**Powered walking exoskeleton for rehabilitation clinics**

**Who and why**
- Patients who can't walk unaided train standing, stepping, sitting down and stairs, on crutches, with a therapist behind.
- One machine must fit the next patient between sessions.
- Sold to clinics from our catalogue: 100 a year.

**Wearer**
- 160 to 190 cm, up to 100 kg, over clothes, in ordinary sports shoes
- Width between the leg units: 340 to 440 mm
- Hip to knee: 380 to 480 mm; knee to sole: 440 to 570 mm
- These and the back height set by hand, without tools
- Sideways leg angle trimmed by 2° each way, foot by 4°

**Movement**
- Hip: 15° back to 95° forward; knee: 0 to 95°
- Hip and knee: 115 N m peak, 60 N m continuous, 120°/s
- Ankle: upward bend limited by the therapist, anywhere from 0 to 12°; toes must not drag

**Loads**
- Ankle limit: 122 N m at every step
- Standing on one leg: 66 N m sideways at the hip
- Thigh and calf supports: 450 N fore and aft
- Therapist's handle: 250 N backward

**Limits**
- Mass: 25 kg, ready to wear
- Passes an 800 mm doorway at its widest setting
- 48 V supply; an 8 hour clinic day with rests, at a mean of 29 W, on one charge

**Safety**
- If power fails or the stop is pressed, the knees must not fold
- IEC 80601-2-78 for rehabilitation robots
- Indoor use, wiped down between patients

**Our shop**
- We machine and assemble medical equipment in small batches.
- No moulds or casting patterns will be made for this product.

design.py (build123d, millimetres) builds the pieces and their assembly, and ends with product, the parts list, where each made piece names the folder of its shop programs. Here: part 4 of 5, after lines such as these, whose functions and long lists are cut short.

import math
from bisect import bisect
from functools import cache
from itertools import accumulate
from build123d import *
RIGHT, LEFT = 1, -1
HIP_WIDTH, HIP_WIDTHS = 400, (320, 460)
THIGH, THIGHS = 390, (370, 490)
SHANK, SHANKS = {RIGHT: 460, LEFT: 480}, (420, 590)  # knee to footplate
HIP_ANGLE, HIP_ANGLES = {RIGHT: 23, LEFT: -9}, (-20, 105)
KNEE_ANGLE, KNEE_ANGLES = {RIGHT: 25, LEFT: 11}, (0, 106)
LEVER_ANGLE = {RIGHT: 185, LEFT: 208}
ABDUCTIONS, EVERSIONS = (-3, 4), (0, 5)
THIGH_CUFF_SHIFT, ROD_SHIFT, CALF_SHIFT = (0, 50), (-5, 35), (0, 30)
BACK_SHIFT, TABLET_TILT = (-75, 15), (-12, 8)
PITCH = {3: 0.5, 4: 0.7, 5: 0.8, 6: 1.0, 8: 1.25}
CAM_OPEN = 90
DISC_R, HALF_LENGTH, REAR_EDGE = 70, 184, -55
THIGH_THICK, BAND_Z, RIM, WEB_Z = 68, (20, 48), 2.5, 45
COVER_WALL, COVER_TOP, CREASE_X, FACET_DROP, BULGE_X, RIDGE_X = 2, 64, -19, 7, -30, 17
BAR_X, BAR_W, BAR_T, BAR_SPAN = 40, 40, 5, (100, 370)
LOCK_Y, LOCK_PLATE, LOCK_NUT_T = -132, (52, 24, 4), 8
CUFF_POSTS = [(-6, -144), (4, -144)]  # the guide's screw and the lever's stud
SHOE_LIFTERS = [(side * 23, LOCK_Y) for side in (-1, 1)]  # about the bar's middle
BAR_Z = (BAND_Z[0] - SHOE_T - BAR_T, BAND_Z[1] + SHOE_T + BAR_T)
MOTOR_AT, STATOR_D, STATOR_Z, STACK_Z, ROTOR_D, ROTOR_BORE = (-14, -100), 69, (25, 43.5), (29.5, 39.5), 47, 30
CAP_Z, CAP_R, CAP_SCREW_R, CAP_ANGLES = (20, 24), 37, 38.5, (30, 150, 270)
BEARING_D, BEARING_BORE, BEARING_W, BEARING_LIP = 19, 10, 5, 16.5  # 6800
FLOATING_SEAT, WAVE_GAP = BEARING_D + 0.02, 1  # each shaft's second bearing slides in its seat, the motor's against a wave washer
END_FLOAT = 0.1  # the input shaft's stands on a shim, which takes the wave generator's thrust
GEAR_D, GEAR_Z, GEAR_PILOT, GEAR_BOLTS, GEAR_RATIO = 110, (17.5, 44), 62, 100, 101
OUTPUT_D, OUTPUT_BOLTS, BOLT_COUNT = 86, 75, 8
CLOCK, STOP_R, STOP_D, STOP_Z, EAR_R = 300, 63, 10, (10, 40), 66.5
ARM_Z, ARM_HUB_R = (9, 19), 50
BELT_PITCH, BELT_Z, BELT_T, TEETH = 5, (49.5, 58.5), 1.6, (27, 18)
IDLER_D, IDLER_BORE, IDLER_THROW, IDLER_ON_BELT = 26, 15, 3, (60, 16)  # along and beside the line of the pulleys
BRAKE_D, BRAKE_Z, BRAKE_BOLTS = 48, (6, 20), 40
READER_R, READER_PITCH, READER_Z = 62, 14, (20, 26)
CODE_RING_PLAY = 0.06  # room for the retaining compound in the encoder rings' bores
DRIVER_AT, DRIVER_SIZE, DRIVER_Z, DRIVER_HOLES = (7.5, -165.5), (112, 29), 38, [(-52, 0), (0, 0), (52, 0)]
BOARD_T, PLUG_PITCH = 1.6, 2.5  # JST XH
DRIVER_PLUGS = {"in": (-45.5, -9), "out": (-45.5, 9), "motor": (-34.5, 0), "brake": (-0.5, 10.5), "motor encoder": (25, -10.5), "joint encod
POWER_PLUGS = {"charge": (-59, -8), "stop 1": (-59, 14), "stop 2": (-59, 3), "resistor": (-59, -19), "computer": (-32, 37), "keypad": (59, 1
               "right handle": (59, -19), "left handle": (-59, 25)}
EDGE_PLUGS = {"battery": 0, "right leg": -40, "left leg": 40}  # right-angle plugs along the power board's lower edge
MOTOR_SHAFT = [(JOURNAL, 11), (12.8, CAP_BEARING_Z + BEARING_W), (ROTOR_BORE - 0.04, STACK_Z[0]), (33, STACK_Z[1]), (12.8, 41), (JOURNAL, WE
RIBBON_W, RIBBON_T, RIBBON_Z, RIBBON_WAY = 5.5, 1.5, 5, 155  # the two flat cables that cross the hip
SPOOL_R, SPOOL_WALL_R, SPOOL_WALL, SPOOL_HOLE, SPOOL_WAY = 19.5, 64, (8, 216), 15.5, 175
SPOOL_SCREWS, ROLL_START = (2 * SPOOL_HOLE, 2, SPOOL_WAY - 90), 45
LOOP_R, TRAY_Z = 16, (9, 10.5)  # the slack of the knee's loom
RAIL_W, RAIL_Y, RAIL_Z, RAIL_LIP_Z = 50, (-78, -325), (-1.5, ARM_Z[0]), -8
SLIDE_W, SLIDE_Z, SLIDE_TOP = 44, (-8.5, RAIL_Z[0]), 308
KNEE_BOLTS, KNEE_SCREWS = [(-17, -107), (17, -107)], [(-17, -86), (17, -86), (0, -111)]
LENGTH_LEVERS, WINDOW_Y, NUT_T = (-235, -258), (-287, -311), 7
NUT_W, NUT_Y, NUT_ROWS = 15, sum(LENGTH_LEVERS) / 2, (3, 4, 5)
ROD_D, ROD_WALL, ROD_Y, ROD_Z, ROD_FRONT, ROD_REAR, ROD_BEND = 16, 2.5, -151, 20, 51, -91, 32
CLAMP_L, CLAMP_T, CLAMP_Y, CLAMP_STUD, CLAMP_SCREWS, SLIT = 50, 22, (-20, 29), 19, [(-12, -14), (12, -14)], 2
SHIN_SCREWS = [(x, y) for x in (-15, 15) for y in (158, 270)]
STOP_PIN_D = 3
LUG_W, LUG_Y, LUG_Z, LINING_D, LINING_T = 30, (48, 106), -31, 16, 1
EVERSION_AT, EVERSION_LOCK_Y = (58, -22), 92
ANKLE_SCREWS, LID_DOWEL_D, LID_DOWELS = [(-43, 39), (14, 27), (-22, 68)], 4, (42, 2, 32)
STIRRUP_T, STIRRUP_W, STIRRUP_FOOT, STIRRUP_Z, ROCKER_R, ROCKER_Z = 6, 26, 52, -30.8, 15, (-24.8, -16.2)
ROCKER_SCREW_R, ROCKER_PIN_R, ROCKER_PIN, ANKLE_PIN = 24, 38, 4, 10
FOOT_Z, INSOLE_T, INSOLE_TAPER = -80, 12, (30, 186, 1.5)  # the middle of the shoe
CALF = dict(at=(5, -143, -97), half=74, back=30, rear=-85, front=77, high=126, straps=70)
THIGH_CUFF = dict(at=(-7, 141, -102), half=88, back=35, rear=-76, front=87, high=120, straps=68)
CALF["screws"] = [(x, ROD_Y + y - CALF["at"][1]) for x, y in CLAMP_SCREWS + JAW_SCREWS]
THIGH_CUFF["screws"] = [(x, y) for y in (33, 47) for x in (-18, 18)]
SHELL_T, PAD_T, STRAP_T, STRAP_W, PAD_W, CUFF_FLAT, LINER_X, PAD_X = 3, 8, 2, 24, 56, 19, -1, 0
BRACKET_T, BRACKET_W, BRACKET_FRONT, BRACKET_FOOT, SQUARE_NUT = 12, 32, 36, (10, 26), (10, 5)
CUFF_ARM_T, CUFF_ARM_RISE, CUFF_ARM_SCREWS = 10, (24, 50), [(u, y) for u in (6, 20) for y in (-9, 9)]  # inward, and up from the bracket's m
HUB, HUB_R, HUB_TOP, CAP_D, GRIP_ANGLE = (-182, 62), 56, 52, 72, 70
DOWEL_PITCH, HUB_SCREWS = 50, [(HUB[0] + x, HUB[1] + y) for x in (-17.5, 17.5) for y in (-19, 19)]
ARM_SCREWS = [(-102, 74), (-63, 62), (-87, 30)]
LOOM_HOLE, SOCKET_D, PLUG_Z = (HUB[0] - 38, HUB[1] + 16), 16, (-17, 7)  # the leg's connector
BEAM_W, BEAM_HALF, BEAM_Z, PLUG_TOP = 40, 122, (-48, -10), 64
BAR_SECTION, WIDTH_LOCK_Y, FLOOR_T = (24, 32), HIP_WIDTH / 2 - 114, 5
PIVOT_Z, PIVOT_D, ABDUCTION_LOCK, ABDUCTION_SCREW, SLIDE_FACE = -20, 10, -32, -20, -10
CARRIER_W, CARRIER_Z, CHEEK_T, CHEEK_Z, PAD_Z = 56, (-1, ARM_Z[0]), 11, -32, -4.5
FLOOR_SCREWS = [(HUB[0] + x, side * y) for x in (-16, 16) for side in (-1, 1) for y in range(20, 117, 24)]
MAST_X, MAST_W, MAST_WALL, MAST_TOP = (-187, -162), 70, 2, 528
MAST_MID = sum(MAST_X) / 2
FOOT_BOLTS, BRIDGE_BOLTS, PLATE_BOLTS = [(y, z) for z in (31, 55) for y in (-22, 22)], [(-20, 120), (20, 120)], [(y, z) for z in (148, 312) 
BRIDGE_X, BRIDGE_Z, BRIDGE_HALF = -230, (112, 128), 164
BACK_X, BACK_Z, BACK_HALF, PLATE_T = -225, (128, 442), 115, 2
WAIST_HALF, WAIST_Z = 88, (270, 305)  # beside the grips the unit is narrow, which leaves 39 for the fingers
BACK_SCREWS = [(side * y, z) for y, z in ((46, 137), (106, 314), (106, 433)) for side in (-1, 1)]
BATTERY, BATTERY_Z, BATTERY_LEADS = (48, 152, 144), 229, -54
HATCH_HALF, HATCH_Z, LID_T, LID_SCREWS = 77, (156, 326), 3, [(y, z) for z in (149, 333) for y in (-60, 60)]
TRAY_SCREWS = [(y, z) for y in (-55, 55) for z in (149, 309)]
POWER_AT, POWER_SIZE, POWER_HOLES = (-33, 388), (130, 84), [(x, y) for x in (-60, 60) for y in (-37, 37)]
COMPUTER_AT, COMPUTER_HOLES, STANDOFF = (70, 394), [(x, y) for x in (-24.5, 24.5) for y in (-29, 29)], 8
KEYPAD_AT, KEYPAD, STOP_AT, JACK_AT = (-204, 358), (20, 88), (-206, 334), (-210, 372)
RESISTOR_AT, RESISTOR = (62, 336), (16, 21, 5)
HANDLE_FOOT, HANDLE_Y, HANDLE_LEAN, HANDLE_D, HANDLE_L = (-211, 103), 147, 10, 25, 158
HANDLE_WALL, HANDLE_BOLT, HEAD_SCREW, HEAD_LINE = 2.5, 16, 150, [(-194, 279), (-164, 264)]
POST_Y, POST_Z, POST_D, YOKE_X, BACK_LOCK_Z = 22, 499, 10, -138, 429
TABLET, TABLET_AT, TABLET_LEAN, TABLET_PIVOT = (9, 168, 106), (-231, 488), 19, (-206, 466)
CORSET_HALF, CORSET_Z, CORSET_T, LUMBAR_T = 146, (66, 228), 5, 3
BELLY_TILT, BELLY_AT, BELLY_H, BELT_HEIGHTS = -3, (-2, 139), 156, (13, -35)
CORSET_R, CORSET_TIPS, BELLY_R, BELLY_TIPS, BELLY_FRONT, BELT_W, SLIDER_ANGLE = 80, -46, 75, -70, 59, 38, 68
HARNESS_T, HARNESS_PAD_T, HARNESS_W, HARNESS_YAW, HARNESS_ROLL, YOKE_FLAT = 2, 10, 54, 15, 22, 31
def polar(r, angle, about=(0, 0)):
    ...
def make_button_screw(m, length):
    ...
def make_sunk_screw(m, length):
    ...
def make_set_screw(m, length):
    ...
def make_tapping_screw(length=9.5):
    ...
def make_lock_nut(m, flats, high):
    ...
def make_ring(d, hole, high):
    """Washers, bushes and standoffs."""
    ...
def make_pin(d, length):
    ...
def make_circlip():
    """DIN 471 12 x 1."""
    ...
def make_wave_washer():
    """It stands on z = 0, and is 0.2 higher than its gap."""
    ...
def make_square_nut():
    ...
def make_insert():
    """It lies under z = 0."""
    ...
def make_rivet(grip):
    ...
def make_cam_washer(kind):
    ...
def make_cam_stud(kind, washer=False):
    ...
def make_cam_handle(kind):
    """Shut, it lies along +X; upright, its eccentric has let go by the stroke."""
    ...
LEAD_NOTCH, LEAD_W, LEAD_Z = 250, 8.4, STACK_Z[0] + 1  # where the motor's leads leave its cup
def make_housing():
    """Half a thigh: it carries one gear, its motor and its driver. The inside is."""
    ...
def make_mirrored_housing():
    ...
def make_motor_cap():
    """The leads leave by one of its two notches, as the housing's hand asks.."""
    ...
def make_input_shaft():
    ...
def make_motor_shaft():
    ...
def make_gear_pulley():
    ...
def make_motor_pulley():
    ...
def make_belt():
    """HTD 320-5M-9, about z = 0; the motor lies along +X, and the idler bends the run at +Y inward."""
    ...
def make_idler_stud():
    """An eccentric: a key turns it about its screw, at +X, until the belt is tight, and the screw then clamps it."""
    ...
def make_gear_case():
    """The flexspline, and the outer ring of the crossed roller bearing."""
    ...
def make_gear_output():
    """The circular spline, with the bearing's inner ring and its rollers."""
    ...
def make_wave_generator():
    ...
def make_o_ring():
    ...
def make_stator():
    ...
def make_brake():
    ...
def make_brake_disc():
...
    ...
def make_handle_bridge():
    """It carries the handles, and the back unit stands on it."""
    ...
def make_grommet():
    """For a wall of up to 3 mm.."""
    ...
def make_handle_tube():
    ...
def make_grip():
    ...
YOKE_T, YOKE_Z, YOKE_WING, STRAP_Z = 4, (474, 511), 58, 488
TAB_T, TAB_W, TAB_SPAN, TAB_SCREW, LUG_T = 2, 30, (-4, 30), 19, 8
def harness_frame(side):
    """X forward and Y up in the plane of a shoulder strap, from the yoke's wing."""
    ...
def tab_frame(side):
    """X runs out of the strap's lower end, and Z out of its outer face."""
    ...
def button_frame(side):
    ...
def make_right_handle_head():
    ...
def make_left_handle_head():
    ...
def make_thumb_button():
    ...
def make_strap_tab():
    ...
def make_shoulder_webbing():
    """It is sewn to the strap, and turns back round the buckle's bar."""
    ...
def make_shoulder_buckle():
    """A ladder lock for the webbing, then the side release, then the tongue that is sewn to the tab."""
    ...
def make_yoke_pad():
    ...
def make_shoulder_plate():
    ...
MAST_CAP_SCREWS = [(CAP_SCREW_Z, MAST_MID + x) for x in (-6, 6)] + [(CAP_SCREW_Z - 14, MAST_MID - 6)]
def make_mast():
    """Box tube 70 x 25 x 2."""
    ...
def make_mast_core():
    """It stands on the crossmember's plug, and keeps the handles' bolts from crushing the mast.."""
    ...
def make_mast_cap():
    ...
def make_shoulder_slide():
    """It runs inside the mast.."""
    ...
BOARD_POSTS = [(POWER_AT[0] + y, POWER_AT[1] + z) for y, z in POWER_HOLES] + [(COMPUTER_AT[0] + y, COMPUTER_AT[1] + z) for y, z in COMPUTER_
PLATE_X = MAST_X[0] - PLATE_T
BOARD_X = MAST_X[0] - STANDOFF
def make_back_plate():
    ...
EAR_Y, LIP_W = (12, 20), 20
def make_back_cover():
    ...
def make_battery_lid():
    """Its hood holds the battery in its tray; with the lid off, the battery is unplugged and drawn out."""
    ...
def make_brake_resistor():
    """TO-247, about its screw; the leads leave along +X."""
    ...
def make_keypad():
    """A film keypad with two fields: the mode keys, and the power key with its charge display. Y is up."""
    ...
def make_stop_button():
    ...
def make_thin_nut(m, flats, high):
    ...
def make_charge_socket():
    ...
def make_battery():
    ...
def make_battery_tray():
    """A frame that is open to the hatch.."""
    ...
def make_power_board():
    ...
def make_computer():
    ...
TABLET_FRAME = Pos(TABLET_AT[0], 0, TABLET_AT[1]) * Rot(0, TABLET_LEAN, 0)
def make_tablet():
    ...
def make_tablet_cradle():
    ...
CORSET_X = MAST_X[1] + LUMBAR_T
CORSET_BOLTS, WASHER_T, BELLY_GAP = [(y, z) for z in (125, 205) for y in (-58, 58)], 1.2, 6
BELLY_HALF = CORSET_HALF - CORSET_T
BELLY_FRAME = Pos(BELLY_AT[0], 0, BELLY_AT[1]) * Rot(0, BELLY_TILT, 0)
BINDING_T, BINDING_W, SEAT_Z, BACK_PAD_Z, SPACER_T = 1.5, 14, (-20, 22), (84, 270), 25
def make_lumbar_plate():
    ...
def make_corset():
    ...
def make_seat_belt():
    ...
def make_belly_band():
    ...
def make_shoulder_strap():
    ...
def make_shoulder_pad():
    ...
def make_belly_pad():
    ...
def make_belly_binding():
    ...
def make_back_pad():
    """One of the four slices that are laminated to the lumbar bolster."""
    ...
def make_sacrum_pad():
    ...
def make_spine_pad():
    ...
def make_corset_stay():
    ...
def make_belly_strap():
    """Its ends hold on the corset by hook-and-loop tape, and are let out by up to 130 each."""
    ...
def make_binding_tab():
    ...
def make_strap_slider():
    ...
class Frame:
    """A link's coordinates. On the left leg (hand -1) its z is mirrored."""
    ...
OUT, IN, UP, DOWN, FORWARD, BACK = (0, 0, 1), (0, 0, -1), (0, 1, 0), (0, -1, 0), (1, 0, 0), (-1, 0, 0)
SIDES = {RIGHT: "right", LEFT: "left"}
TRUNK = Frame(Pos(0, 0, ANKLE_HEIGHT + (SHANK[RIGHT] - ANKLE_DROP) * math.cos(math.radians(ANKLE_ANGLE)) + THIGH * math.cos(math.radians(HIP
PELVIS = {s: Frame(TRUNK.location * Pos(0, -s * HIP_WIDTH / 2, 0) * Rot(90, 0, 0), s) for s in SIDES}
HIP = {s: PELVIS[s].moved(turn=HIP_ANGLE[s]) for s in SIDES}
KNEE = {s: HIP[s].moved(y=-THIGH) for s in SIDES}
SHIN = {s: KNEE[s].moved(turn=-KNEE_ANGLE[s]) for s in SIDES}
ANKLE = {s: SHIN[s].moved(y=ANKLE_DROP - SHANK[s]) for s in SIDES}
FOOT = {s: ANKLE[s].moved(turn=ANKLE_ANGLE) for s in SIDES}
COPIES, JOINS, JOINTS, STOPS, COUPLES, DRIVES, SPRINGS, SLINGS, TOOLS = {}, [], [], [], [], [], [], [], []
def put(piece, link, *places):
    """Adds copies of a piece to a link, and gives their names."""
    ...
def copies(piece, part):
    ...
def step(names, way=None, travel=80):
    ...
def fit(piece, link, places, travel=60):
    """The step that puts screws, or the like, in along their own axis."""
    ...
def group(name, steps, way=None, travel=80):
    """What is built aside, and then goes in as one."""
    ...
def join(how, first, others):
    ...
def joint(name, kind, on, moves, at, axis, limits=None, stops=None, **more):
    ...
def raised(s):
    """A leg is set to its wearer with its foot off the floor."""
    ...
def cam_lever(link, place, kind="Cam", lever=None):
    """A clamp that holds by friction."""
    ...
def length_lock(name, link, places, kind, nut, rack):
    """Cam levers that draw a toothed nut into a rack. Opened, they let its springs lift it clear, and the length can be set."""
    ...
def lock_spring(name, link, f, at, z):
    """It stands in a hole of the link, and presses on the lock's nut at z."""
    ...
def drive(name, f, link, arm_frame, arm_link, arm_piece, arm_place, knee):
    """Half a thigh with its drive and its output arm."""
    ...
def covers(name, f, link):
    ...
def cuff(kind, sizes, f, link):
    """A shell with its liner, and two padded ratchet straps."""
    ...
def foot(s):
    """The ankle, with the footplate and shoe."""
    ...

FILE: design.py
def leg(s):
    side, hip, knee, shin, a = SIDES[s], HIP[s], KNEE[s], SHIN[s], ANKLE[s]
    pelvis, thigh, lower, shank, slide_link = (f"{side} {n}" for n in ("pelvis arm", "thigh", "lower thigh", "shank", "lower shank"))
    inward, outward, across = hip.way(*IN), hip.way(*OUT), Frame(hip.location).way(*OUT)
    hip_steps, arm, _ = drive(f"{side} hip", hip, thigh, PELVIS[s], pelvis, f"{side.capitalize()} pelvis arm", PELVIS[s].location, False)
    knee_steps, _, bars = drive(f"{side} knee", knee.upside_down(), lower, shin, shank, "Knee arm", shin.at(toward=(s, 0, 0)), True)
    plate, nut = put("Lock plate", thigh, hip.at(BAR_X, LOCK_Y, BAR_Z[1])), put("Lock nut plate", f"{thigh} lock", hip.at(BAR_X, LOCK_Y, BAR_Z[0], IN))
    joint(f"{side} hip", "hinge", pelvis, thigh, hip.point(z=GEAR_Z[0]), across, [v - HIP_ANGLE[s] for v in HIP_ANGLES])
    studs, levers, unlocked = length_lock(thigh, thigh, [hip.at(BAR_X, LOCK_Y, BAR_Z[1] + LOCK_PLATE[2], OUT, UP)], "Long cam", nut, bars[1:])
    joint(f"{side} thigh length", "slide", thigh, lower, hip.point(BAR_X, LOCK_Y, THIGH_THICK / 2), hip.way(*DOWN), [v - THIGH for v in THIGHS], [studs + bars[:1]] * 2,
          holds_by=nut + bars[1:], after={**raised(s), **unlocked})
    joint(f"{side} knee", "hinge", lower, shank, knee.point(z=GEAR_Z[0]), [-v for v in across], [v - KNEE_ANGLE[s] for v in KNEE_ANGLES])
    steps = [
        *hip_steps,
        *group(f"{side} knee half", knee_steps, hip.way(*DOWN), 200),
        *covers(f"{side} hip", hip, thigh), *covers(f"{side} knee", knee.upside_down(), lower),
        *[lock_spring(thigh, thigh, hip, (BAR_X + x, y), BAR_Z[0]) for x, y in SHOE_LIFTERS], step(plate, outward), step(nut, inward), *levers,
    ]

    # The shank, and the ankle on its slide
    rail, clamp = put("Shank rail", shank, shin.at(toward=(s, 0, 0))), put("Rod clamp", shank, shin.at(0, ROD_Y, RAIL_Z[1], OUT, (s, 0, 0)))
    slide, nut = put("Shank slide", slide_link, a.at(toward=(s, 0, 0))), put("Length nut", f"{shank} lock", shin.at(0, NUT_Y, SLIDE_Z[0], IN, (-s, 0, 0)))
    housing, ankle_steps, shoe_step = foot(s)
    pivot = put("Eversion pin", f"{side} ankle", a.at(24, *EVERSION_AT, BACK))
    linings = put("Friction washer", slide_link, *[a.at(-LUG_W / 2, y, EVERSION_AT[1], BACK) for y in (EVERSION_AT[0], EVERSION_LOCK_Y)])
    join("press", pivot, housing), join("glue", linings, slide)
    eversion_stud, eversion_lever = cam_lever(slide_link, a.at(-29, EVERSION_LOCK_Y, EVERSION_AT[1], BACK, (0, *polar(1, 15))))
    studs, levers, unlocked = length_lock(shank, shank, [shin.at(0, y, RAIL_Z[1], OUT, (*polar(1, LEVER_ANGLE[s]), 0)) for y in LENGTH_LEVERS], "Shank cam", nut, slide)
    joint(f"{side} shank length", "slide", shank, slide_link, shin.point(0, LENGTH_LEVERS[0], SLIDE_Z[1]), shin.way(*DOWN), [v - SHANK[s] for v in SHANKS],
          [studs[1:] + slide, studs[:1] + slide], holds_by=nut + slide, after={**raised(s), **unlocked})
    joint(f"{side} eversion", "hinge", slide_link, f"{side} ankle", a.point(0, *EVERSION_AT), a.way(-s, 0, 0), EVERSIONS, [[eversion_stud, *housing]] * 2, holds_by=[eversion_stud, *housing], after=raised(s))
    steps += [
        *group(f"{side} rail", [step(rail), step(clamp, outward), fit("Sunk screw M5x20", shank, shin.all_at([(x, ROD_Y + y) for x, y in CLAMP_SCREWS], RAIL_Z[0], IN))], inward),
        fit("Bright sunk screw M8x20", shank, shin.all_at(KNEE_BOLTS, ARM_Z[1])), fit("Sunk screw M4x20", shank, shin.all_at(KNEE_SCREWS, ARM_Z[1])),
        *group(f"{side} lower leg", [
            *ankle_steps, *group(f"{side} lined slide", [step(slide), step(linings, a.way(*BACK))], outward), step(pivot, a.way(*FORWARD)), eversion_lever], shin.way(*DOWN), 250),
        lock_spring(shank, shank, shin, (0, NUT_Y), LIFTER_Z), step(nut, inward), *levers,
        step(put("Shin cover", slide_link, a.at(toward=(s, 0, 0))), inward), fit("Bright screw M3x10", slide_link, a.all_at(SHIN_SCREWS, SLIDE_Z[0] - 3.5, IN)),
    ]

    # The calf cuff on its rod
    rod_link, calf_link = f"{side} cuff rod", f"{side} calf cuff"
    rod = put("Cuff rod", rod_link, shin.at(0, ROD_Y, ROD_Z, (0, s, 0)))
    plugs = put("Rod plug", rod_link, shin.at(ROD_FRONT, ROD_Y, ROD_Z, FORWARD), shin.at(ROD_REAR, ROD_Y, ROD_END, IN))
    pins = put("Spring pin", rod_link, *[shin.at(x, ROD_Y - 11, z, UP) for x, z in ROD_PINS])
    join("glue", plugs, rod), join("press", pins, rod)
    calf_at = (ROD_REAR + CLAMP_T / 2, ROD_Y, CALF["at"][2])
    carrier = put("Rod clamp", calf_link, shin.at(*calf_at, BACK, (0, 0, s)))
    shell, cuff_steps = cuff("Calf", CALF, shin, calf_link)
    rod_stud, rod_lever = cam_lever(shank, shin.at(0, ROD_Y + CLAMP_STUD, RAIL_Z[1] + CLAMP_T, OUT, DOWN))
    calf_stud, calf_lever = cam_lever(calf_link, shin.at(calf_at[0] - CLAMP_T, ROD_Y + CLAMP_STUD, calf_at[2], BACK, DOWN))
    joint(f"{side} calf cuff depth", "slide", shank, rod_link, shin.point(0, ROD_Y, ROD_Z), shin.way(*FORWARD), ROD_SHIFT, [clamp + pins[:1], clamp + rod], holds_by=clamp + rod)
    joint(f"{side} calf cuff offset", "slide", rod_link, calf_link, shin.point(ROD_REAR, ROD_Y, calf_at[2]), inward, CALF_SHIFT, [carrier + pins[1:], carrier + plugs[1:]], holds_by=carrier + rod)
    steps += [
        *group(f"{side} rod", [step(rod), step(pins[1:], shin.way(*UP))], shin.way(*BACK), 100), step(pins[:1], shin.way(*DOWN), 25), step(plugs[:1], shin.way(*FORWARD)), rod_lever,
        *group(f"{side} calf", [step(carrier), *cuff_steps, calf_lever], inward, 100), step(plugs[1:], inward, 20),
    ]

    # The thigh cuff on its bracket
    cuff_link, on_bracket = f"{side} thigh cuff", knee.moved(y=BRACKET_Y)
    guide, bracket = put("Cuff guide", lower, on_bracket.at()), put("Cuff bracket", cuff_link, on_bracket.at())
    cuff_arm = put("Cuff arm", cuff_link, on_bracket.at(BRACKET_X - CUFF_ARM_T / 2, 0, 0, (s, 0, 0), IN))
    thigh_shell, cuff_steps = cuff("Thigh", THIGH_CUFF, knee, cuff_link)
    cuff_stud, cuff_lever = cam_lever(lower, on_bracket.at(BRACKET_STUD, 0, THIGH_THICK, OUT, BACK), "Cuff cam", f"{cuff_link} lever")
    joint(f"{side} thigh cuff offset", "slide", lower, cuff_link, on_bracket.point(), knee.way(*FORWARD), THIGH_CUFF_SHIFT, [[cuff_stud, *bracket]] * 2, holds_by=guide + bracket,
          after={f"{cuff_link} lever": CAM_OPEN})
    steps += [
        step(guide, inward), fit("Sunk screw M5x30", lower, [on_bracket.at(CUFF_POSTS[0][0], 0, 0, IN)]), fit("Cuff spacer", lower, [on_bracket.at(BRACKET_STUD, 0, BAND_Z[1])]),
        step(bracket, inward), fit("Square nut", lower, [on_bracket.at(BRACKET_STUD, 0, NUT_WAY_DEPTH - BRACKET_T, IN)]), cuff_lever,
        *group(f"{side} thigh shell", [step(cuff_arm), *cuff_steps], inward, 100),
        fit("Button screw M5x20", cuff_link, [on_bracket.at(BRACKET_X - CUFF_ARM_T, y, -u, BACK) for u, y in CUFF_ARM_SCREWS]), shoe_step,
    ]

    # A wearer of 100 kg: each thigh weighs 10 kg, and each shank with its foot 6.
    TOOLS.extend([{"on": thigh_shell[0], "at": knee.point(*THIGH_CUFF["at"]), "payload_kg": 10}, {"on": shell[0], "at": shin.point(*CALF["at"]), "payload_kg": 6}])
    return arm, steps


def pelvis_side(s, crossmember):
    """A width slide with its carrier; and the leg that hangs on it."""
    side, f = SIDES[s], PELVIS[s]
    slide_link, link, outward = f"{side} width slide", f"{side} pelvis arm", f.way(*OUT)
    hub = f.moved(HUB[0])
    slide, carrier = put("Width slide", slide_link, hub.at(toward=(s, 0, 0))), put("Hub carrier", link, hub.at(toward=(s, 0, 0)))
    cheeks = BAR_SECTION[0] / 2 + 0.05 + CHEEK_T
    pivot, dowels = put("Abduction pin", link, hub.at(-22.5, HUB[1], PIVOT_Z, FORWARD)), put("Hub dowel", link, *f.all_at(DOWELS, CARRIER_Z[0]))
    join("press", pivot + dowels, carrier)
    width_stud, width_lever = cam_lever(slide_link, hub.at(0, BEAM_Z[1], WIDTH_LOCK_Y - HIP_WIDTH / 2, UP, BACK), lever=f"{side} width lever")
    swing_stud, swing_lever = cam_lever(slide_link, hub.at(-cheeks, ABDUCTION_LOCK, PIVOT_Z, BACK, UP))
    # The set screw bears the 66 N m of standing on one leg; the cam lever holds the leg against it.
    setting = f"{side} abduction screw"
    screw = put("Abduction screw", setting, hub.at(0, ABDUCTION_SCREW, SLIDE_FACE + 20))
    turns = [round(((HUB[1] - ABDUCTION_SCREW) * math.tan(math.radians(angle)) - 0.25) / PITCH[8] * 360) for angle in ABDUCTIONS]
    joint(f"{side} hip width", "slide", "trunk", slide_link, hub.point(0, ABDUCTION_LOCK, -80), outward, WIDTH_SHIFT, [[width_stud, *crossmember]] * 2, holds_by=[width_stud, *crossmember],
          after={**raised(s), f"{side} width lever": CAM_OPEN})
    joint(f"{side} hip abduction", "hinge", slide_link, link, hub.point(0, HUB[1], PIVOT_Z), f.way(-s, 0, 0), ABDUCTIONS, [[swing_stud, *carrier]] * 2, holds_by=[swing_stud, *carrier],
          after={**raised(s), setting: turns[0]})
    # Backed out beyond its range, this screw comes out of its thread.
    joint(setting, "screw", link, setting, hub.point(0, ABDUCTION_SCREW, CARRIER_Z[1]), f.way(*IN), turns, pitch=PITCH[8], after={**raised(s), f"{side} hip abduction": ABDUCTIONS[1]})
    frame_steps = [*group(f"{side} slide", [step(slide), step(carrier, outward), step(pivot, f.way(*BACK)), step(dowels, outward), step(screw, outward), swing_lever], outward, 120), width_lever]
    arm, leg_steps = leg(s)
    knob = f.moved(*HUB, turn=GRIP_ANGLE)
    spindle, cap, pin = put("Hub spindle", link, knob.at()), put("Hub cap", link, knob.at()), put("Cap pin", link, knob.at(-20, 0, HUB_PIN_Z, FORWARD))
    join("press", pin, spindle)
    socket = put("Leg socket", link, f.at(*LOOM_HOLE)) + put("Leg plug", link, f.at(*LOOM_HOLE))
    return frame_steps, [
        *group(f"{side} leg", [*leg_steps, step(socket, f.way(*IN), 20), step(put("Leg socket nut", link, f.at(*LOOM_HOLE, SOCKET_FLOOR_Z, OUT, UP)), outward, 20)], outward, 60),
        step(put(f"{side.capitalize()} arm cover", link, f.location), outward), fit("Button screw M3x10", link, f.all_at(ARM_SCREWS, ARM_Z[1] + 3)),
        fit("Cap screw M6x25", link, f.all_at(HUB_SCREWS, ARM_Z[1])),
        *group(f"{side} hub knob", [step(spindle), step(cap, outward), step(pin, knob.way(*FORWARD))], outward),
    ]

def trunk():
    t, link = TRUNK, "trunk"
    one = lambda piece, place=None, on=link: put(piece, on, place or t.location)
    across = lambda points, x, way: [t.at(x, y, z, way) for y, z in points]
    forward, back, up, down, left, right = (t.way(*v) for v in (FORWARD, BACK, (0, 0, 1), (0, 0, -1), (0, 1, 0), (0, -1, 0)))
    crossmember, mast, lumbar, plate = one("Crossmember"), one("Mast"), one("Lumbar plate"), one("Back plate")
    sides = [pelvis_side(s, crossmember) for s in SIDES]
    steps = [
        step(crossmember), step(one("Channel floor", t.at(HUB[0], 0, BEAM_Z[0] - FLOOR_T)), down), fit("Sunk screw M4x12", link, t.all_at(FLOOR_SCREWS, BEAM_Z[0] - FLOOR_T, IN)),
        *sides[0][0], *sides[1][0],
        step(one("Mast core"), up), step(mast, up, 200), step(lumbar, forward), fit("Button screw M6x20", link, across(FOOT_BOLTS, CORSET_X, FORWARD)),
        *group("bridge", [
            step(one("Handle bridge")), fit("Grommet", link, t.all_at(LOOM_WAYS, BRIDGE_Z[0])), step(one("Pelvis cover"), down), fit("Tapping screw", link, t.all_at(DRUM_SCREWS, BRIDGE_Z[0] + 3)),
            *[step(put("Grommet", link, t.at(DRUM_EXIT[0], side * DRUM_HALF, DRUM_EXIT[1], (0, -side, 0))), t.way(0, side, 0), 20) for side in (-1, 1)]], back),
        fit("Button screw M5x40", link, across(BRIDGE_BOLTS, CORSET_X, FORWARD)),
    ]

    # The back unit
    posts = put("Standoff", link, *across(BOARD_POSTS, MAST_X[0], BACK))
    join("press", posts, plate)
    cover, keypad = one("Back cover"), one("Keypad", t.at(KEYPAD_AT[0], 0.8 - BACK_HALF, KEYPAD_AT[1], (0, -1, 0)))
    inserts = fit("Insert", link, across(LID_SCREWS, BACK_X, BACK))
    join("glue", keypad, cover), join("press", inserts["put"], cover)
    on_side = lambda at, y: t.at(at[0], y, at[1], (0, 1, 0))
    steps += [
        *group("electronics", [
            step(plate), step(posts, forward),
            step(one("Battery tray"), back), fit("Tapping screw", link, across(TRAY_SCREWS, MAST_X[0], FORWARD)),
            step(one("Brake resistor", t.at(PLATE_X, *RESISTOR_AT, BACK, (0, -1, 0))), back),
            fit("Button screw M3x12", link, across([RESISTOR_AT], PLATE_X - RESISTOR[2], BACK)), fit("Lock nut M3", link, across([RESISTOR_AT], MAST_X[0], FORWARD)),
            step(one("Power board", t.at(BOARD_X, *POWER_AT, BACK, (0, -1, 0))), back), step(one("Computer", t.at(BOARD_X, *COMPUTER_AT, BACK, (0, -1, 0))), back),
            fit("Button screw M3x6", link, across(BOARD_POSTS, BOARD_X - BOARD_T, BACK))], back),
        fit("Button screw M5x40", link, across(PLATE_BOLTS[:2], CORSET_X, FORWARD)), fit("Button screw M5x12", link, across(PLATE_BOLTS[2:], MAST_X[0] + MAST_WALL, FORWARD)),
        fit("Lock nut M5", link, across(PLATE_BOLTS, PLATE_X, BACK)),
        *group("back cover", [
            step(cover), inserts, step(keypad, right), fit("Stop button", link, [on_side(STOP_AT, BACK_HALF)]), step(one("Stop button nut", on_side(STOP_AT, BACK_HALF - 6.5)), right, 30),
            fit("Charge socket", link, [on_side(JACK_AT, BACK_HALF)]), step(one("Socket nut", on_side(JACK_AT, BACK_HALF - 6.5)), right, 20)], back),
        fit("Tapping screw", link, across(BACK_SCREWS, MAST_X[0], FORWARD)),
        step(one("Battery", t.at(PLATE_X - BATTERY[0] / 2, 0, BATTERY_Z)), back), step(one("Battery lid"), back), fit("Button screw M3x8", link, across(LID_SCREWS, BACK_X - LID_T, BACK)),
    ]
    cradle, tablet = one("Tablet cradle", on="tablet"), one("Tablet", t.location * TABLET_FRAME, "tablet")
    join("snap", tablet, cradle)
    px, pz = TABLET_PIVOT
    hinge = fit("Cap screw M5x50", link, [t.at(px, -EAR_Y[1], pz, (0, -1, 0))])
    joint("tablet tilt", "hinge", link, "tablet", t.point(px, 0, pz), left, TABLET_TILT, [cradle + cover] * 2, holds_by=cradle + cover)
    steps += [step(cradle, t.way(-1, 0, 1)), hinge, fit("Lock nut M5", link, [t.at(px, EAR_Y[1], pz, (0, 1, 0))]), step(tablet, Frame(t.location * TABLET_FRAME).way(*BACK))]

    # The shoulder slide
    slide, yoke = one("Shoulder slide", on="shoulders"), one("Shoulder plate", on="shoulders")
    stud, lever = cam_lever("shoulders", t.at(MAST_MID, -MAST_W / 2, BACK_LOCK_Z, (0, -1, 0), (0, 0, 1)))
    joint("back height", "slide", link, "shoulders", t.point(MAST_MID, 0, BACK_LOCK_Z), up, BACK_SHIFT, [[stud, *mast]] * 2, holds_by=[stud, *mast])
    yoke_pad = one("Yoke pad", on="shoulders")
    join("glue", yoke_pad, yoke)
    post_places = [(side * POST_Y, POST_Z) for side in (-1, 1)]
    steps += [
        step(slide, up, 130), lever, fit("Shoulder post", "shoulders", across(post_places, MAST_X[1] - MAST_WALL - 0.2, FORWARD)), step(yoke, forward),
        fit("Button screw M5x45", "shoulders", across(post_places, YOKE_X + YOKE_T, FORWARD)), step(yoke_pad, forward),
        step(one("Mast cap"), up), *[fit("Short tapping screw", link, [t.at(x, side * MAST_W / 2, z, (0, side, 0)) for z, x in MAST_CAP_SCREWS]) for side in (-1, 1)],
    ]
    for s, side in SIDES.items():
        h = Frame(t.location * handle_frame(s))
        tube, grip, head = one("Handle tube", h.location), one("Grip", h.location), one(f"{side.capitalize()} handle head")
        bush, loop = one("Tube bush", h.location), Frame(t.location * harness_frame(s))
        end = Frame(t.location * tab_frame(s))
        button, tab = one("Thumb button", t.location * button_frame(s)), one("Strap tab", end.location)
        buckle, webbing = one("Shoulder buckle", end.location), one("Shoulder webbing", end.location)
        strap, padding = one("Shoulder strap", loop.location, "shoulders"), one("Shoulder pad", loop.location, "shoulders")
        join("glue", grip + bush + head, tube), join("glue", button, head), join("glue", strap, yoke + padding), join("sew", strap, webbing), join("sew", buckle, tab)
        SLINGS.append([strap[0], "shoulders", link])
        steps += [
            *group(f"{side} handle", [
                step(tube), step(bush, h.way(*IN)), step(grip, h.way(*OUT), 140), step(head, h.way(*OUT)), fit("Tapping screw", link, [h.at(-HANDLE_D / 2 - 2, 0, HEAD_SCREW, BACK)]),
                step(button, Frame(t.location * button_frame(s)).way(*OUT)), step(tab, end.way(*OUT)), step(buckle + webbing, end.way(*OUT)),
                fit("Corset washer", link, [end.at(TAB_SCREW, 0, TAB_T)]), fit("Button screw M5x20", link, [end.at(TAB_SCREW, 0, TAB_T + WASHER_T)]),
                fit("Lock nut M5", link, [end.at(TAB_SCREW, 0, -LUG_T, IN)])], h.way(*OUT), 30),
            fit("Sunk screw M5x40", link, [h.at(0, s * (HANDLE_Y - BRIDGE_HALF), HANDLE_BOLT, (0, -s, 0))]),
            step(strap, loop.way(*FORWARD)), fit("Rivet 4x6", "shoulders", [loop.at(HARNESS_T, 0, 0, FORWARD)], 15), step(padding, loop.way(0, 0, s), 60),
        ]

    # The corset
    b = Frame(t.location * BELLY_FRAME)
    corset, belly, seat_belt = one("Corset", t.at(z=sum(CORSET_Z) / 2)), put("Belly band", link, b.at(), b.at(up=IN)), one("Seat belt", t.at(z=sum(SEAT_Z) / 2))
    pad, sacrum, spine = put("Back pad", link, *[t.at(y=k * SPACER_T) for k in range(-1, 3)]), one("Sacrum pad"), one("Spine pad")
    binding = put("Belly binding", link, *[b.at(z=(BELLY_H - BINDING_W) / 2, up=way) for way in (OUT, IN)])
    stays = put("Corset stay", link, *[b.at(-34, side * BELLY_HALF, -BINDING_W / 2, (0, side, 0)) for side in (-1, 1)])
    padding = one("Belly pad", b.location)
    # Pads and seat belt hold by hook-and-loop tape, and come off for washing and for the screws under them
    join("glue", seat_belt + sacrum, lumbar), join("glue", spine, mast), join("glue", pad, corset), join("glue", padding, belly[:1])
    tabs = []
    for side, half, edge, stay in zip((-1, 1), belly, binding, stays):
        join("sew", [half], [*corset, edge, stay])
        for x, y, way in ((-26, BELLY_HALF + BINDING_T, (0, side, 0)), (BELLY_FRONT + BINDING_T, 40, FORWARD)):
            tabs.append(fit("Binding tab", link, [b.at(x, side * y, (BELLY_H - BINDING_W) / 2, way)], 20))
            join("sew", tabs[-1]["put"], [edge])
    front = [step(padding), step(belly, b.way(*FORWARD), 140), step(binding, b.way(*FORWARD)), step(stays[:1], right), step(stays[1:], left), *tabs]
    belts = []
    for z in BELT_HEIGHTS:
        strap = one("Belly strap", b.at(z=z))
        belts += [{"put": strap, "in_place": "wound"}, step(one("Belly buckle", b.at(BELLY_FRONT + STRAP_T, 0, z)), b.way(*FORWARD), 40)]
        for side in (-1, 1) * (z > 0):
            at = polar(BELLY_R + STRAP_T, side * SLIDER_ANGLE, (BELLY_FRONT - BELLY_R, side * (BELLY_HALF - BELLY_R)))
            belts.append(fit("Strap slider", link, [b.at(*at, z, (*polar(1, side * SLIDER_ANGLE), 0), (*polar(1, side * (SLIDER_ANGLE - 90)), 0))], 20))
        join("glue", strap, corset)  # by hook-and-loop tape
    steps += [
        *[step(names, forward) for names in (spine, sacrum, seat_belt, corset)],
        fit("Corset washer", link, across(CORSET_BOLTS, CORSET_X + CORSET_T, FORWARD)), fit("Button screw M5x16", link, across(CORSET_BOLTS, CORSET_X + CORSET_T + WASHER_T, FORWARD)),
        *[{"put": put("Lock nut M5", link, t.at(MAST_X[1], y, z, BACK)), "path": [t.way(-10, 0, 0), t.way(0, math.copysign(220, y), 0)]} for y, z in CORSET_BOLTS],
        *[step([name], forward) for name in pad], *group("belly", front, b.way(*FORWARD)), *belts,
    ]
    return steps + sides[0][1] + sides[1][1]


ORDER = trunk()


# ---------------------------------------------------------------- Wiring
# 48 V pack rail: battery, 42 A at the peak of all four drives, through its own 50 A fuse; the charge socket feeds it through a 5 A fuse and a diode.
#   While the charger is plugged in, its voltage holds the motor rail off.
# 48 V motor rail: from the power board's five MOSFETs (80 V, 5 milliohm together), which close once a resistor has filled the rail, and are enabled by the computer through the stop button's first contact.
#   Each leg has a 20 A 58 V fuse (21 A for the seconds of a peak). A chopper with the 22 ohm resistor holds the rail under 57 V while the drives brake.
# 48 V run line: from the motor rail, through a 2 A fuse and the stop button's second contact. It feeds each motor board's logic and gate drive, and the knees' brakes:
#   either contact alone takes the drives' torque away and closes the brakes. The computer reads both lines back, and won't start if one stays up.
# 5 V rail: the power board's converter, 3 A, for the computer, the keypad and the thumb buttons. The power key starts it, and it holds itself on until the computer has shut down; it stays on after a stop.
# Each loom (48 V and 0 V in 2.5 mm2; CAN pair and run line) runs from the power board through the leg's plug to the hip's motor board, and in 1 mm2 on to the knee's.
# The knees' boards end the bus: their solder jumper puts 120 ohm across it.
# Each motor board drives its motor's three phases (10.5 A peak, 0.75 mm2), reads the motor's and the joint's encoder (5 V), and at the knee lifts the brake (48 V, 0.13 A).
# The hips have no brake, so their boards' brake socket stays empty.
# The thumb buttons have two leads each, the tablet is wireless, and the 54.6 V charger is a unit of its own.
CABLES = []
LOOM_D, LOOM_BEND, LOOM_Y = 6, 19, WAIST_HALF - 6  # it runs between the battery tray and the back cover's side


def cable(d, *stretches, finish="black rubber"):
    """Each stretch is a link, its frame, and points in that frame."""
    marks = [(link, Vector(f.point(*p))) for link, f, *points in stretches for p in points]
    ways = [(b[1] - a[1]).normalized() for a, b in zip(marks, marks[1:])]
    CABLES.append({"d": d, "finish": finish, "through": [[link, list(p), list((u + v).normalized())] for (link, p), u, v in zip(marks, ways[:1] + ways, ways + ways[-1:])]})


def plug(link, board, at, high=10, lead=6):
    """The stretch that ends in a plug on a board."""
    return link, Frame(board), (*at, BOARD_T + high + lead), (*at, BOARD_T + high)


def edge_plug(name, across=0):
    """The same, at a right-angle plug of the power board."""
    x, y, z = EDGE_PLUGS[name] + across, -POWER_SIZE[1] / 2, BOARD_T + 3
    return "trunk", Frame(POWER_BOARD), (x, y - 12, z), (x, y, z)


def arc(centre, r, start, end, count=4):
    return [polar(r, start + (end - start) * k / count, centre) for k in range(count + 1)]


def leaving(stretch):
    return (*stretch[:2], *stretch[:1:-1])


POWER_BOARD, COMPUTER = COPIES["Power board"][0][1], COPIES["Computer"][0][1]
for s, side in SIDES.items():
    thigh, lower, arm = f"{side} thigh", f"{side} lower thigh", f"{side} pelvis arm"
    halves = {thigh: HIP[s], lower: KNEE[s].upside_down()}
    boards = {link: f.at(*DRIVER_AT, DRIVER_Z, IN) for link, f in halves.items()}
    # Each loom comes down on the far side, and its slack for the hip's width hangs in the middle of the drum.
    (x, y), r, hang = LOOM_WAYS[s > 0], LOOM_BEND, -204 + 5 * s
    from_plug = [(-203, *q) for q in arc((26, 331), r, 200, 270, 2) + arc((66, 293), r, 90, 0, 2)] if s == RIGHT else [(-202, -77, 317), (-204, -84, 300)]
    slack = arc((2 * r, 75), r, 90, 180, 2) + arc((0, 45), r, 0, -180) + arc((-2 * r, 67), r, 0, 90, 2)
    cable(LOOM_D, leaving(edge_plug(f"{side} leg")),
          ("trunk", TRUNK, *from_plug, *[(x + 2, s * LOOM_Y, z) for z in (265, 210, 154)], (x, y + 5 * s, 136), (x, y, 114), (x, y - 6 * s, 100), *[(hang, s * v, z) for v, z in slack],
           (-213, -s * 80, 86), *[(DRUM_EXIT[0], -s * v, DRUM_EXIT[1]) for v in (DRUM_HALF - 10, DRUM_HALF + 4)]),
          (arm, PELVIS[s], (*LOOM_HOLE, PLUG_Z[0] - 10), (*LOOM_HOLE, PLUG_Z[0])))
    # From the socket on it is two flat cables 5.5 x 1.5. On edge they roll between the arm's spool and the cover's wall, in a bend of 20 mm radius.
    for k in (0, 1):
        inner, outer, z = SPOOL_R + RIBBON_T * (0.5 + k), SPOOL_WALL_R - RIBBON_T * (0.5 + k), RIBBON_FLOOR_Z - RIBBON_T * (0.6 + k)
        turn = ROLL_START + (SPOOL_WALL_R - RIBBON_T) / (SPOOL_WALL_R + SPOOL_R) * (HIP_ANGLE[s] - HIP_ANGLES[0])
        rolling = arc((0, 0), inner, SPOOL_WAY - 34, turn, 3) + arc(polar((inner + outer) / 2, turn), (outer - inner) / 2, turn + 180, turn + 360)[1:]
        cable(RIBBON_T, (arm, PELVIS[s], (LOOM_HOLE[0], LOOM_HOLE[1] + 3 * k, ARM_Z[1]), (-219, 80 + 3 * k, 25 + k), *[(*q, 29 + RIBBON_T * k) for q in ((-212, 92), (-190, 100), (-162, 96), (-143, 83))],
                         (RIBBON_HOLE[0] + RIBBON_T * k, RIBBON_HOLE[1], 20), (-128, 68, z), (-112, 55, z), (*polar(DISC_R + 30, RIBBON_WAY), z), (-56, 23, z), (-28, 8, z), (-22, 5, z - 0.5),
                         (*polar(SPOOL_HOLE + RIBBON_T * (k - 0.5), SPOOL_WAY), 7), (*polar(SPOOL_HOLE + 2 + k, SPOOL_WAY - 17), RIBBON_Z), *[(*q, RIBBON_Z) for q in rolling]),
              (thigh, HIP[s], *[(*q, RIBBON_Z) for q in arc((0, 0), outer, turn + 12 - HIP_ANGLE[s], SPOOL_WALL[1] - 4, 9)], (k * RIBBON_T - 44, -47, 8), *[(k * RIBBON_T - 41, v, 13.5) for v in (-66, -100, -135)]),
              plug(thigh, boards[thigh], DRIVER_PLUGS["in"], lead=4))
    # A loop under the tray gives the 100 mm that the thigh may still be drawn out.
    z = (COVER_WALL + TRAY_Z[0]) / 2
    cable(5, leaving(plug(thigh, boards[thigh], DRIVER_PLUGS["out"], lead=4)),
          (thigh, HIP[s], (MOTOR_AT[0] - LOOP_R, -142, z + 0.5), *[(*q, z) for q in arc((MOTOR_AT[0], MOTOR_AT[1] + 2), LOOP_R, 180, 0)], (MOTOR_AT[0] + LOOP_R, -142, z), (-8, -166, 7), (-22, -183, 12)),
          (lower, halves[lower], (-24, -183, 12)), plug(lower, boards[lower], DRIVER_PLUGS["in"], lead=4))
    for link, f in halves.items():
        in_notch = lambda r, aside, z: (*polar(aside, LEAD_NOTCH + 90, polar(r, LEAD_NOTCH, MOTOR_AT)), z)
        cable(4, (link, f, in_notch(27, -1.5, STATOR_Z[0]), in_notch(34, -1.5, 22.6), in_notch(44, -1.5, 22.4), in_notch(53, -1.5, 21)), plug(link, boards[link], DRIVER_PLUGS["motor"], lead=3))
        cable(1.5, (link, f, in_notch(22, 0, CAP_Z[1] + 1), in_notch(26, 2, 22.6), in_notch(40, 2.6, 22), in_notch(52, 2.6, 20), (-22, -157, 18), (-8, -158, 20)),
              plug(link, boards[link], DRIVER_PLUGS["motor encoder"], 5), finish="grey rubber")
        cable(2, (link, f, (*polar(READER_R + 4, CLOCK), 23), (*polar(READER_R + 14, CLOCK - 2), 21), (24, -84, 16), (11.5, -118, 16), (12, -146, 17), (12, -156, 22)),
              plug(link, boards[link], DRIVER_PLUGS["joint encoder"], 5), finish="grey rubber")
    cable(2, (lower, halves[lower], (MOTOR_AT[0], MOTOR_AT[1] - BRAKE_D / 2, 14), (-17, -138, 14), (-16, -152, 16)), plug(lower, boards[lower], DRIVER_PLUGS["brake"], 6), finish="red rubber")

    handle, (x, y) = Frame(TRUNK.location * handle_frame(s)), LOOM_WAYS[s < 0]
    for pole in (-1, 1):
        lead_shift, (u, v) = Pos(0, 0.6 * pole, 0), POWER_PLUGS[f"{side} handle"]
        over_board = [(-216, 60, 322), (-216, 37, 350), (-216, 37, 400)] if s == LEFT else [(-214, -90, 345)]
        cable(1, ("trunk", Frame(TRUNK.location * button_frame(s)), (0, 3 * pole, -1), (0, 2 * pole, -6)),
              ("trunk", Frame(lead_shift * handle.location), (0, 0, HANDLE_L), (5, 0, HANDLE_L - 20), (6.5, 0, HANDLE_BOLT), (5, 0, -4)),
              ("trunk", Frame(lead_shift * TRUNK.location), (-210, -s * 138, 91), *[(DRUM_EXIT[0] + 1.5, -s * v, DRUM_EXIT[1] + 4) for v in (DRUM_HALF + 4, DRUM_HALF - 7)], (-213, -s * 80, 96), (x - 4.5, y, 110),
               (x - 4.5, y, 128), *[(x - 4, -s * LOOM_Y, z) for z in (154, 210, 265, 304)], *over_board),
              plug("trunk", POWER_BOARD, (u, v + pole * PLUG_PITCH / 2), 6), finish="grey rubber")

    # The shoe's laces cross five times, and end in a bow.
    shoe = Frame(FOOT[s].at(0, 0, FOOT_Z, UP))
    for way in (1, -1):
        crossings = [p for k, (x, z) in enumerate(LACING) for turn in [way * (-1) ** k] for p in ((x + 8, turn * 25, z - 10), (x, 0, z + 2))]
        cable(3, (f"{side} foot", shoe, *crossings, (44, way * 16, 14), (38, way * 6, 26), (52, way * 4, 12), (78, way * 14, 0), (104, way * 26, -12)), finish="grey rubber")

for pole in (-1, 1):
    # The battery's leads are 4 mm2 each.
    y = BATTERY_LEADS + 3.6 * pole
    cable(4, ("trunk", TRUNK, (-206, y, BATTERY_Z + BATTERY[2] / 2), (-206, y + 2, 310), (-203, y + 14, 323)), edge_plug("battery", -3.6 * pole), finish="red rubber" if pole > 0 else "black rubber")
    for name, x in (("stop 1", STOP_AT[0] - 3), ("stop 2", STOP_AT[0] + 3)):
        (u, v), z = POWER_PLUGS[name], STOP_AT[1] + 2 * pole
        cable(1.6, ("trunk", TRUNK, (x, BACK_HALF - 28, z), (x - 2, 60, z + 2), (x - 7, 36 + pole, 356), (x - 7, 36 + pole, POWER_AT[1] + v - 8)), plug("trunk", POWER_BOARD, (u, v + pole * PLUG_PITCH / 2), 6), finish="red rubber")
    (u, v), y, z = POWER_PLUGS["resistor"], RESISTOR_AT[0] - RESISTOR[1], RESISTOR_AT[1] + 5 * pole
    cable(2, ("trunk", TRUNK, (PLATE_X - 2.6, y, z), (PLATE_X - 6, y - 7, z), (-207, 29 + 1.5 * pole, 350)), plug("trunk", POWER_BOARD, (u, v + pole * PLUG_PITCH / 2), 6), finish="white rubber")
cable(2.5, ("trunk", TRUNK, (JACK_AT[0], BACK_HALF - 13, JACK_AT[1]), (JACK_AT[0] - 3, 92, JACK_AT[1]), (-219, 70, 376), (-219, 40, 380)), plug("trunk", POWER_BOARD, POWER_PLUGS["charge"], 6), finish="red rubber")
cable(2, ("trunk", TRUNK, (KEYPAD_AT[0], 0.8 - BACK_HALF, KEYPAD_AT[1]), (KEYPAD_AT[0], 8 - BACK_HALF, KEYPAD_AT[1]), (-212, -98, 380)), plug("trunk", POWER_BOARD, POWER_PLUGS["keypad"], 6), finish="grey rubber")
cable(3, leaving(plug("trunk", POWER_BOARD, POWER_PLUGS["computer"], 6)), plug("trunk", COMPUTER, (24, 0), 7.4), finish="grey rubber")


if __name__ == "__main__":
    assembly = Compound(children=[
        *copies("Housing", make_housing()),  # Housing
        *copies("Mirrored housing", make_mirrored_housing()),  # Mirrored housing
        *copies("Motor cap", make_motor_cap()),  # Motor cap
        *copies("Input shaft", make_input_shaft()),  # Input shaft
        *copies("Motor shaft", make_motor_shaft()),  # Motor shaft
        *copies("Gear pulley", make_gear_pulley()),  # Gear pulley
        *copies("Motor pulley", make_motor_pulley()),  # Motor pulley
        *copies("Motor board", make_motor_board()),  # Motor board
        *copies("Guide shoe", make_guide_shoe()),  # Guide shoe
        *copies("Slide bar", make_slide_bar()),  # Slide bar
        *copies("Lock plate", make_lock_plate()),  # Lock plate
        *copies("Lock nut plate", make_lock_nut_plate()),  # Lock nut plate
        *copies("Right hip cover", make_right_hip_cover()),  # Right hip cover
        *copies("Left hip cover", make_left_hip_cover()),  # Left hip cover
        *copies("Right knee cover", make_right_knee_cover()),  # Right knee cover
        *copies("Left knee cover", make_left_knee_cover()),  # Left knee cover
        *copies("Right hip inner cover", make_right_hip_inner_cover()),  # Right hip inner cover
        *copies("Left hip inner cover", make_left_hip_inner_cover()),  # Left hip inner cover
        *copies("Right knee inner cover", make_right_knee_inner_cover()),  # Right knee inner cover
        *copies("Left knee inner cover", make_left_knee_inner_cover()),  # Left knee inner cover
        *copies("Knee arm", make_knee_arm()),  # Knee arm
        *copies("Shank rail", make_shank_rail()),  # Shank rail
        *copies("Shank slide", make_shank_slide()),  # Shank slide
        *copies("Length nut", make_length_nut()),  # Length nut
        *copies("Shin cover", make_shin_cover()),  # Shin cover
        *copies("Right ankle housing", make_right_ankle_housing()),  # Right ankle housing
        *copies("Left ankle housing", make_left_ankle_housing()),  # Left ankle housing
        *copies("Ankle lid", make_ankle_lid()),  # Ankle lid
        *copies("Rocker", make_rocker()),  # Rocker
        *copies("Right stirrup", make_right_stirrup()),  # Right stirrup
        *copies("Left stirrup", make_left_stirrup()),  # Left stirrup
        *copies("Insole plate", make_insole_plate()),  # Insole plate
        *copies("Limit screw", make_limit_screw()),  # Limit screw
        *copies("Toe spring", make_toe_spring()),  # Toe spring
        *copies("Cuff rod", make_cuff_rod()),  # Cuff rod
        *copies("Rod clamp", make_rod_clamp()),  # Rod clamp
        *copies("Calf shell", make_calf_shell()),  # Calf shell
        *copies("Thigh shell", make_thigh_shell()),  # Thigh shell
        *copies("Calf liner", make_calf_liner()),  # Calf liner
        *copies("Thigh liner", make_thigh_liner()),  # Thigh liner
        *copies("Shin pad", make_shin_pad()),  # Shin pad
        *copies("Thigh pad", make_thigh_pad()),  # Thigh pad
        *copies("Cuff bracket", make_cuff_bracket()),  # Cuff bracket
        *copies("Cuff arm", make_cuff_arm()),  # Cuff arm
        *copies("Cuff guide", make_cuff_guide()),  # Cuff guide
        *copies("Lock spring", make_lock_spring()),  # Lock spring
        *copies("Cable spool", make_cable_spool()),  # Cable spool
        *copies("Loom tray", make_loom_tray()),  # Loom tray
        *copies("Arm lid", make_arm_lid()),  # Arm lid
        *copies("Right pelvis arm", make_right_pelvis_arm()),  # Right pelvis arm
        *copies("Left pelvis arm", make_left_pelvis_arm()),  # Left pelvis arm
        *copies("Right arm cover", make_right_arm_cover()),  # Right arm cover
        *copies("Left arm cover", make_left_arm_cover()),  # Left arm cover
        *copies("Hub spindle", make_hub_spindle()),  # Hub spindle
        *copies("Hub cap", make_hub_cap()),  # Hub cap
        *copies("Hub carrier", make_hub_carrier()),  # Hub carrier
        *copies("Width slide", make_width_slide()),  # Width slide
        *copies("Crossmember", make_crossmember()),  # Crossmember
        *copies("Channel floor", make_channel_floor()),  # Channel floor
        *copies("Pelvis cover", make_pelvis_cover()),  # Pelvis cover
        *copies("Handle bridge", make_handle_bridge()),  # Handle bridge
        *copies("Handle tube", make_handle_tube()),  # Handle tube
        *copies("Right handle head", make_right_handle_head()),  # Right handle head
        *copies("Left handle head", make_left_handle_head()),  # Left handle head
        *copies("Mast", make_mast()),  # Mast
        *copies("Mast cap", make_mast_cap()),  # Mast cap
        *copies("Shoulder slide", make_shoulder_slide()),  # Shoulder slide
        *copies("Shoulder plate", make_shoulder_plate()),  # Shoulder plate
        *copies("Shoulder strap", make_shoulder_strap()),  # Shoulder strap
        *copies("Strap tab", make_strap_tab()),  # Strap tab
        *copies("Back plate", make_back_plate()),  # Back plate
        *copies("Back cover", make_back_cover()),  # Back cover
        *copies("Battery tray", make_battery_tray()),  # Battery tray
        *copies("Battery lid", make_battery_lid()),  # Battery lid
        *copies("Power board", make_power_board()),  # Power board
        *copies("Tablet cradle", make_tablet_cradle()),  # Tablet cradle
        *copies("Lumbar plate", make_lumbar_plate()),  # Lumbar plate
        *copies("Corset", make_corset()),  # Corset
        *copies("Seat belt", make_seat_belt()),  # Seat belt
        *copies("Belly band", make_belly_band()),  # Belly band
        *copies("Belly pad", make_belly_pad()),  # Belly pad
        *copies("Shoulder pad", make_shoulder_pad()),  # Shoulder pad
        *copies("Belly binding", make_belly_binding()),  # Belly binding
        *copies("Corset stay", make_corset_stay()),  # Corset stay
        *copies("Back pad", make_back_pad()),  # Back pad
        *copies("Sacrum pad", make_sacrum_pad()),  # Sacrum pad
        *copies("Spine pad", make_spine_pad()),  # Spine pad
        *copies("Yoke pad", make_yoke_pad()),  # Yoke pad
        *copies("Binding tab", make_binding_tab()),  # Binding tab
        *copies("Gear case", make_gear_case()),  # Gear case

        *copies("Gear output", make_gear_output()),  # Gear output
        *copies("Wave generator", make_wave_generator()),  # Wave generator
        *copies("Gear seal", make_ring(92, OUTPUT_D + 0.1, 3)),  # Gear seal
        *copies("Gear O ring", make_o_ring()),  # Gear O ring
        *copies("Stator", make_stator()),  # Stator
        *copies("Rotor", make_ring(ROTOR_D, ROTOR_BORE, STACK_Z[1] - STACK_Z[0])),  # Rotor
        *copies("Brake", make_brake()),  # Brake
        *copies("Brake disc", make_brake_disc()),  # Brake disc
        *copies("Motor encoder ring", make_ring(36, MOTOR_SHAFT[1][0] + CODE_RING_PLAY, 2)),  # Motor encoder ring
        *copies("Motor encoder head", make_ring(44, 26, 2.6)),  # Motor encoder head
        *copies("Joint encoder ring", make_ring(OUTPUT_D + 7, OUTPUT_D + CODE_RING_PLAY, 5)),  # Joint encoder ring
        *copies("Joint encoder head", make_joint_reader()),  # Joint encoder head
        *copies("Belt", make_belt()),  # Belt
        *copies("Idler stud", make_idler_stud()),  # Idler stud
        *copies("Idler roller", make_ring(IDLER_D, IDLER_BORE, BELT_Z[1] - BELT_Z[0])),  # Idler roller
        *copies("Bearing outer ring", make_ring(BEARING_D, 13.4, BEARING_W)),  # Bearing outer ring
        *copies("Bearing inner ring", make_ring(12.9, BEARING_BORE, BEARING_W)),  # Bearing inner ring
        *copies("Cam stud", make_cam_stud("Cam", washer=True)),  # Cam stud
        *copies("Cam handle", make_cam_handle("Cam")),  # Cam handle
        *copies("Cuff cam stud", make_cam_stud("Cuff cam", washer=True)),  # Cuff cam stud
        *copies("Cuff cam handle", make_cam_handle("Cuff cam")),  # Cuff cam handle
        *copies("Square nut", make_square_nut()),  # Square nut
        *copies("Circlip", make_circlip()),  # Circlip
        *copies("Limit ring", make_limit_ring()),  # Limit ring
        *copies("Wave washer", make_wave_washer()),  # Wave washer
        *copies("Bearing shim", make_ring(BEARING_D - 0.3, BEARING_LIP, WAVE_GAP - END_FLOAT)),  # Bearing shim
        *copies("Long cam stud", make_cam_stud("Long cam")),  # Long cam stud
        *copies("Long cam handle", make_cam_handle("Long cam")),  # Long cam handle
        *copies("Ankle bush", make_ring(ANKLE_PIN + 2, ANKLE_PIN + 0.04, ROCKER_Z[1] - STIRRUP_Z)),  # Ankle bush
        *copies("Shoe upper", make_shoe_upper()),  # Shoe upper
        *copies("Shoe sole", make_shoe_sole()),  # Shoe sole
        *copies("Grommet", make_grommet()),  # Grommet
        *copies("Tube bush", make_ring(HANDLE_D - 2 * HANDLE_WALL - 0.1, 14, 6)),  # Tube bush
        *copies("Rod plug", make_rod_plug()),  # Rod plug
        *copies("Shin strap", make_shin_strap()),  # Shin strap
        *copies("Shin buckle", make_buckle(STRAP_W)),  # Shin buckle
        *copies("Thigh strap", make_thigh_strap()),  # Thigh strap
        *copies("Thigh buckle", make_buckle(STRAP_W)),  # Thigh buckle
        *copies("Belly strap", make_belly_strap()),  # Belly strap
        *copies("Belly buckle", make_buckle(BELT_W)),  # Belly buckle
        *copies("Strap slider", make_strap_slider()),  # Strap slider
        *copies("Shoulder webbing", make_shoulder_webbing()),  # Shoulder webbing
        *copies("Shoulder buckle", make_shoulder_buckle()),  # Shoulder buckle
        *copies("Grip", make_grip()),  # Grip
        *copies("Thumb button", make_thumb_button()),  # Thumb button
        *copies("Keypad", make_keypad()),  # Keypad
        *copies("Stop button", make_stop_button()),  # Stop button
        *copies("Stop button nut", make_thin_nut(16, 19, 4)),  # Stop button nut
        *copies("Charge socket", make_charge_socket()),  # Charge socket
        *copies("Socket nut", make_thin_nut(8, 13, 4)),  # Socket nut
        *copies("Battery", make_battery()),  # Battery
        *copies("Computer", make_computer()),  # Computer
        *copies("Brake resistor", make_brake_resistor()),  # Brake resistor
        *copies("Tablet", make_tablet()),  # Tablet
        *copies("Cuff spacer", make_ring(12, 6.4, THIGH_THICK - BAND_Z[1])),  # Cuff spacer
        *copies("Shoulder post", make_ring(POST_D, 5.3, YOKE_X - MAST_X[1] + MAST_WALL + 0.2)),  # Shoulder post
        *copies("Pulley washer", make_ring(12, 4.3, 1)),  # Pulley washer
        *copies("Ring washer", make_ring(14, 3.2, 1)),  # Ring washer
        *copies("Standoff", make_ring(4.2, 3, STANDOFF)),  # Standoff
        *copies("Insert", make_insert()),  # Insert
        *copies("Lock nut M3", make_lock_nut(3, 5.5, 4)),  # Lock nut M3
        *copies("Lock nut M5", make_lock_nut(5, 8, 6.2)),  # Lock nut M5
        *copies("Stop pin", make_pin(STOP_D, STOP_Z[1] - STOP_Z[0])),  # Stop pin
        *copies("Ankle pin", make_pin(ANKLE_PIN, 22)),  # Ankle pin
        *copies("Eversion pin", make_pin(6, 55)),  # Eversion pin
        *copies("Abduction pin", make_pin(PIVOT_D, 45)),  # Abduction pin
        *copies("Hub dowel", make_pin(8, 20)),  # Hub dowel
        *copies("Spring pin", make_pin(STOP_PIN_D, 22)),  # Spring pin
        *copies("Cap pin", make_pin(3, 40)),  # Cap pin
        *copies("Rivet 4x5", make_rivet(5)),  # Rivet 4x5
        *copies("Tapping screw", make_tapping_screw()),  # Tapping screw
        *copies("Short tapping screw", make_tapping_screw(6.5)),  # Short tapping screw
        *copies("Bright screw M3x10", make_button_screw(3, 10)),  # Bright screw M3x10
        *copies("Bright sunk screw M8x20", make_sunk_screw(8, 20)),  # Bright sunk screw M8x20
        *copies("Shank cam stud", make_cam_stud("Shank cam")),  # Shank cam stud
        *copies("Shank cam washer", make_cam_washer("Shank cam")),  # Shank cam washer
        *copies("Shank cam handle", make_cam_handle("Shank cam")),  # Shank cam handle
        *copies("Long cam washer", make_cam_washer("Long cam")),  # Long cam washer
        *copies("Mast core", make_mast_core()),  # Mast core
        *copies("Friction washer", make_ring(LINING_D, 6.4, LINING_T)),  # Friction washer
        *copies("Drag screw", make_set_screw(4, 6)),  # Drag screw
        *copies("Abduction screw", make_set_screw(8, 20)),  # Abduction screw
        *copies("Corset washer", make_ring(15, 5.3, WASHER_T)),  # Corset washer
        *copies("Leg socket", make_leg_socket()),  # Leg socket
        *copies("Leg plug", make_leg_plug()),  # Leg plug
        *copies("Leg socket nut", make_thin_nut(SOCKET_D, 19, 4)),  # Leg socket nut
        *copies("Rocker dowel", make_pin(ROCKER_PIN, 14)),  # Rocker dowel
        *copies("Lid dowel", make_pin(LID_DOWEL_D, 10)),  # Lid dowel
        *copies("Rivet 4x6", make_rivet(6)),  # Rivet 4x6
        *copies("Button screw M3x6", make_button_screw(3, 6)),  # Button screw M3x6
        *copies("Button screw M3x8", make_button_screw(3, 8)),  # Button screw M3x8
        *copies("Button screw M3x10", make_button_screw(3, 10)),  # Button screw M3x10
        *copies("Button screw M3x12", make_button_screw(3, 12)),  # Button screw M3x12
        *copies("Button screw M3x16", make_button_screw(3, 16)),  # Button screw M3x16
        *copies("Button screw M3x20", make_button_screw(3, 20)),  # Button screw M3x20
        *copies("Button screw M3x25", make_button_screw(3, 25)),  # Button screw M3x25
        *copies("Button screw M4x8", make_button_screw(4, 8)),  # Button screw M4x8
        *copies("Button screw M5x12", make_button_screw(5, 12)),  # Button screw M5x12
        *copies("Button screw M5x16", make_button_screw(5, 16)),  # Button screw M5x16
        *copies("Button screw M5x20", make_button_screw(5, 20)),  # Button screw M5x20
        *copies("Button screw M5x40", make_button_screw(5, 40)),  # Button screw M5x40
        *copies("Button screw M5x45", make_button_screw(5, 45)),  # Button screw M5x45
        *copies("Button screw M6x20", make_button_screw(6, 20)),  # Button screw M6x20
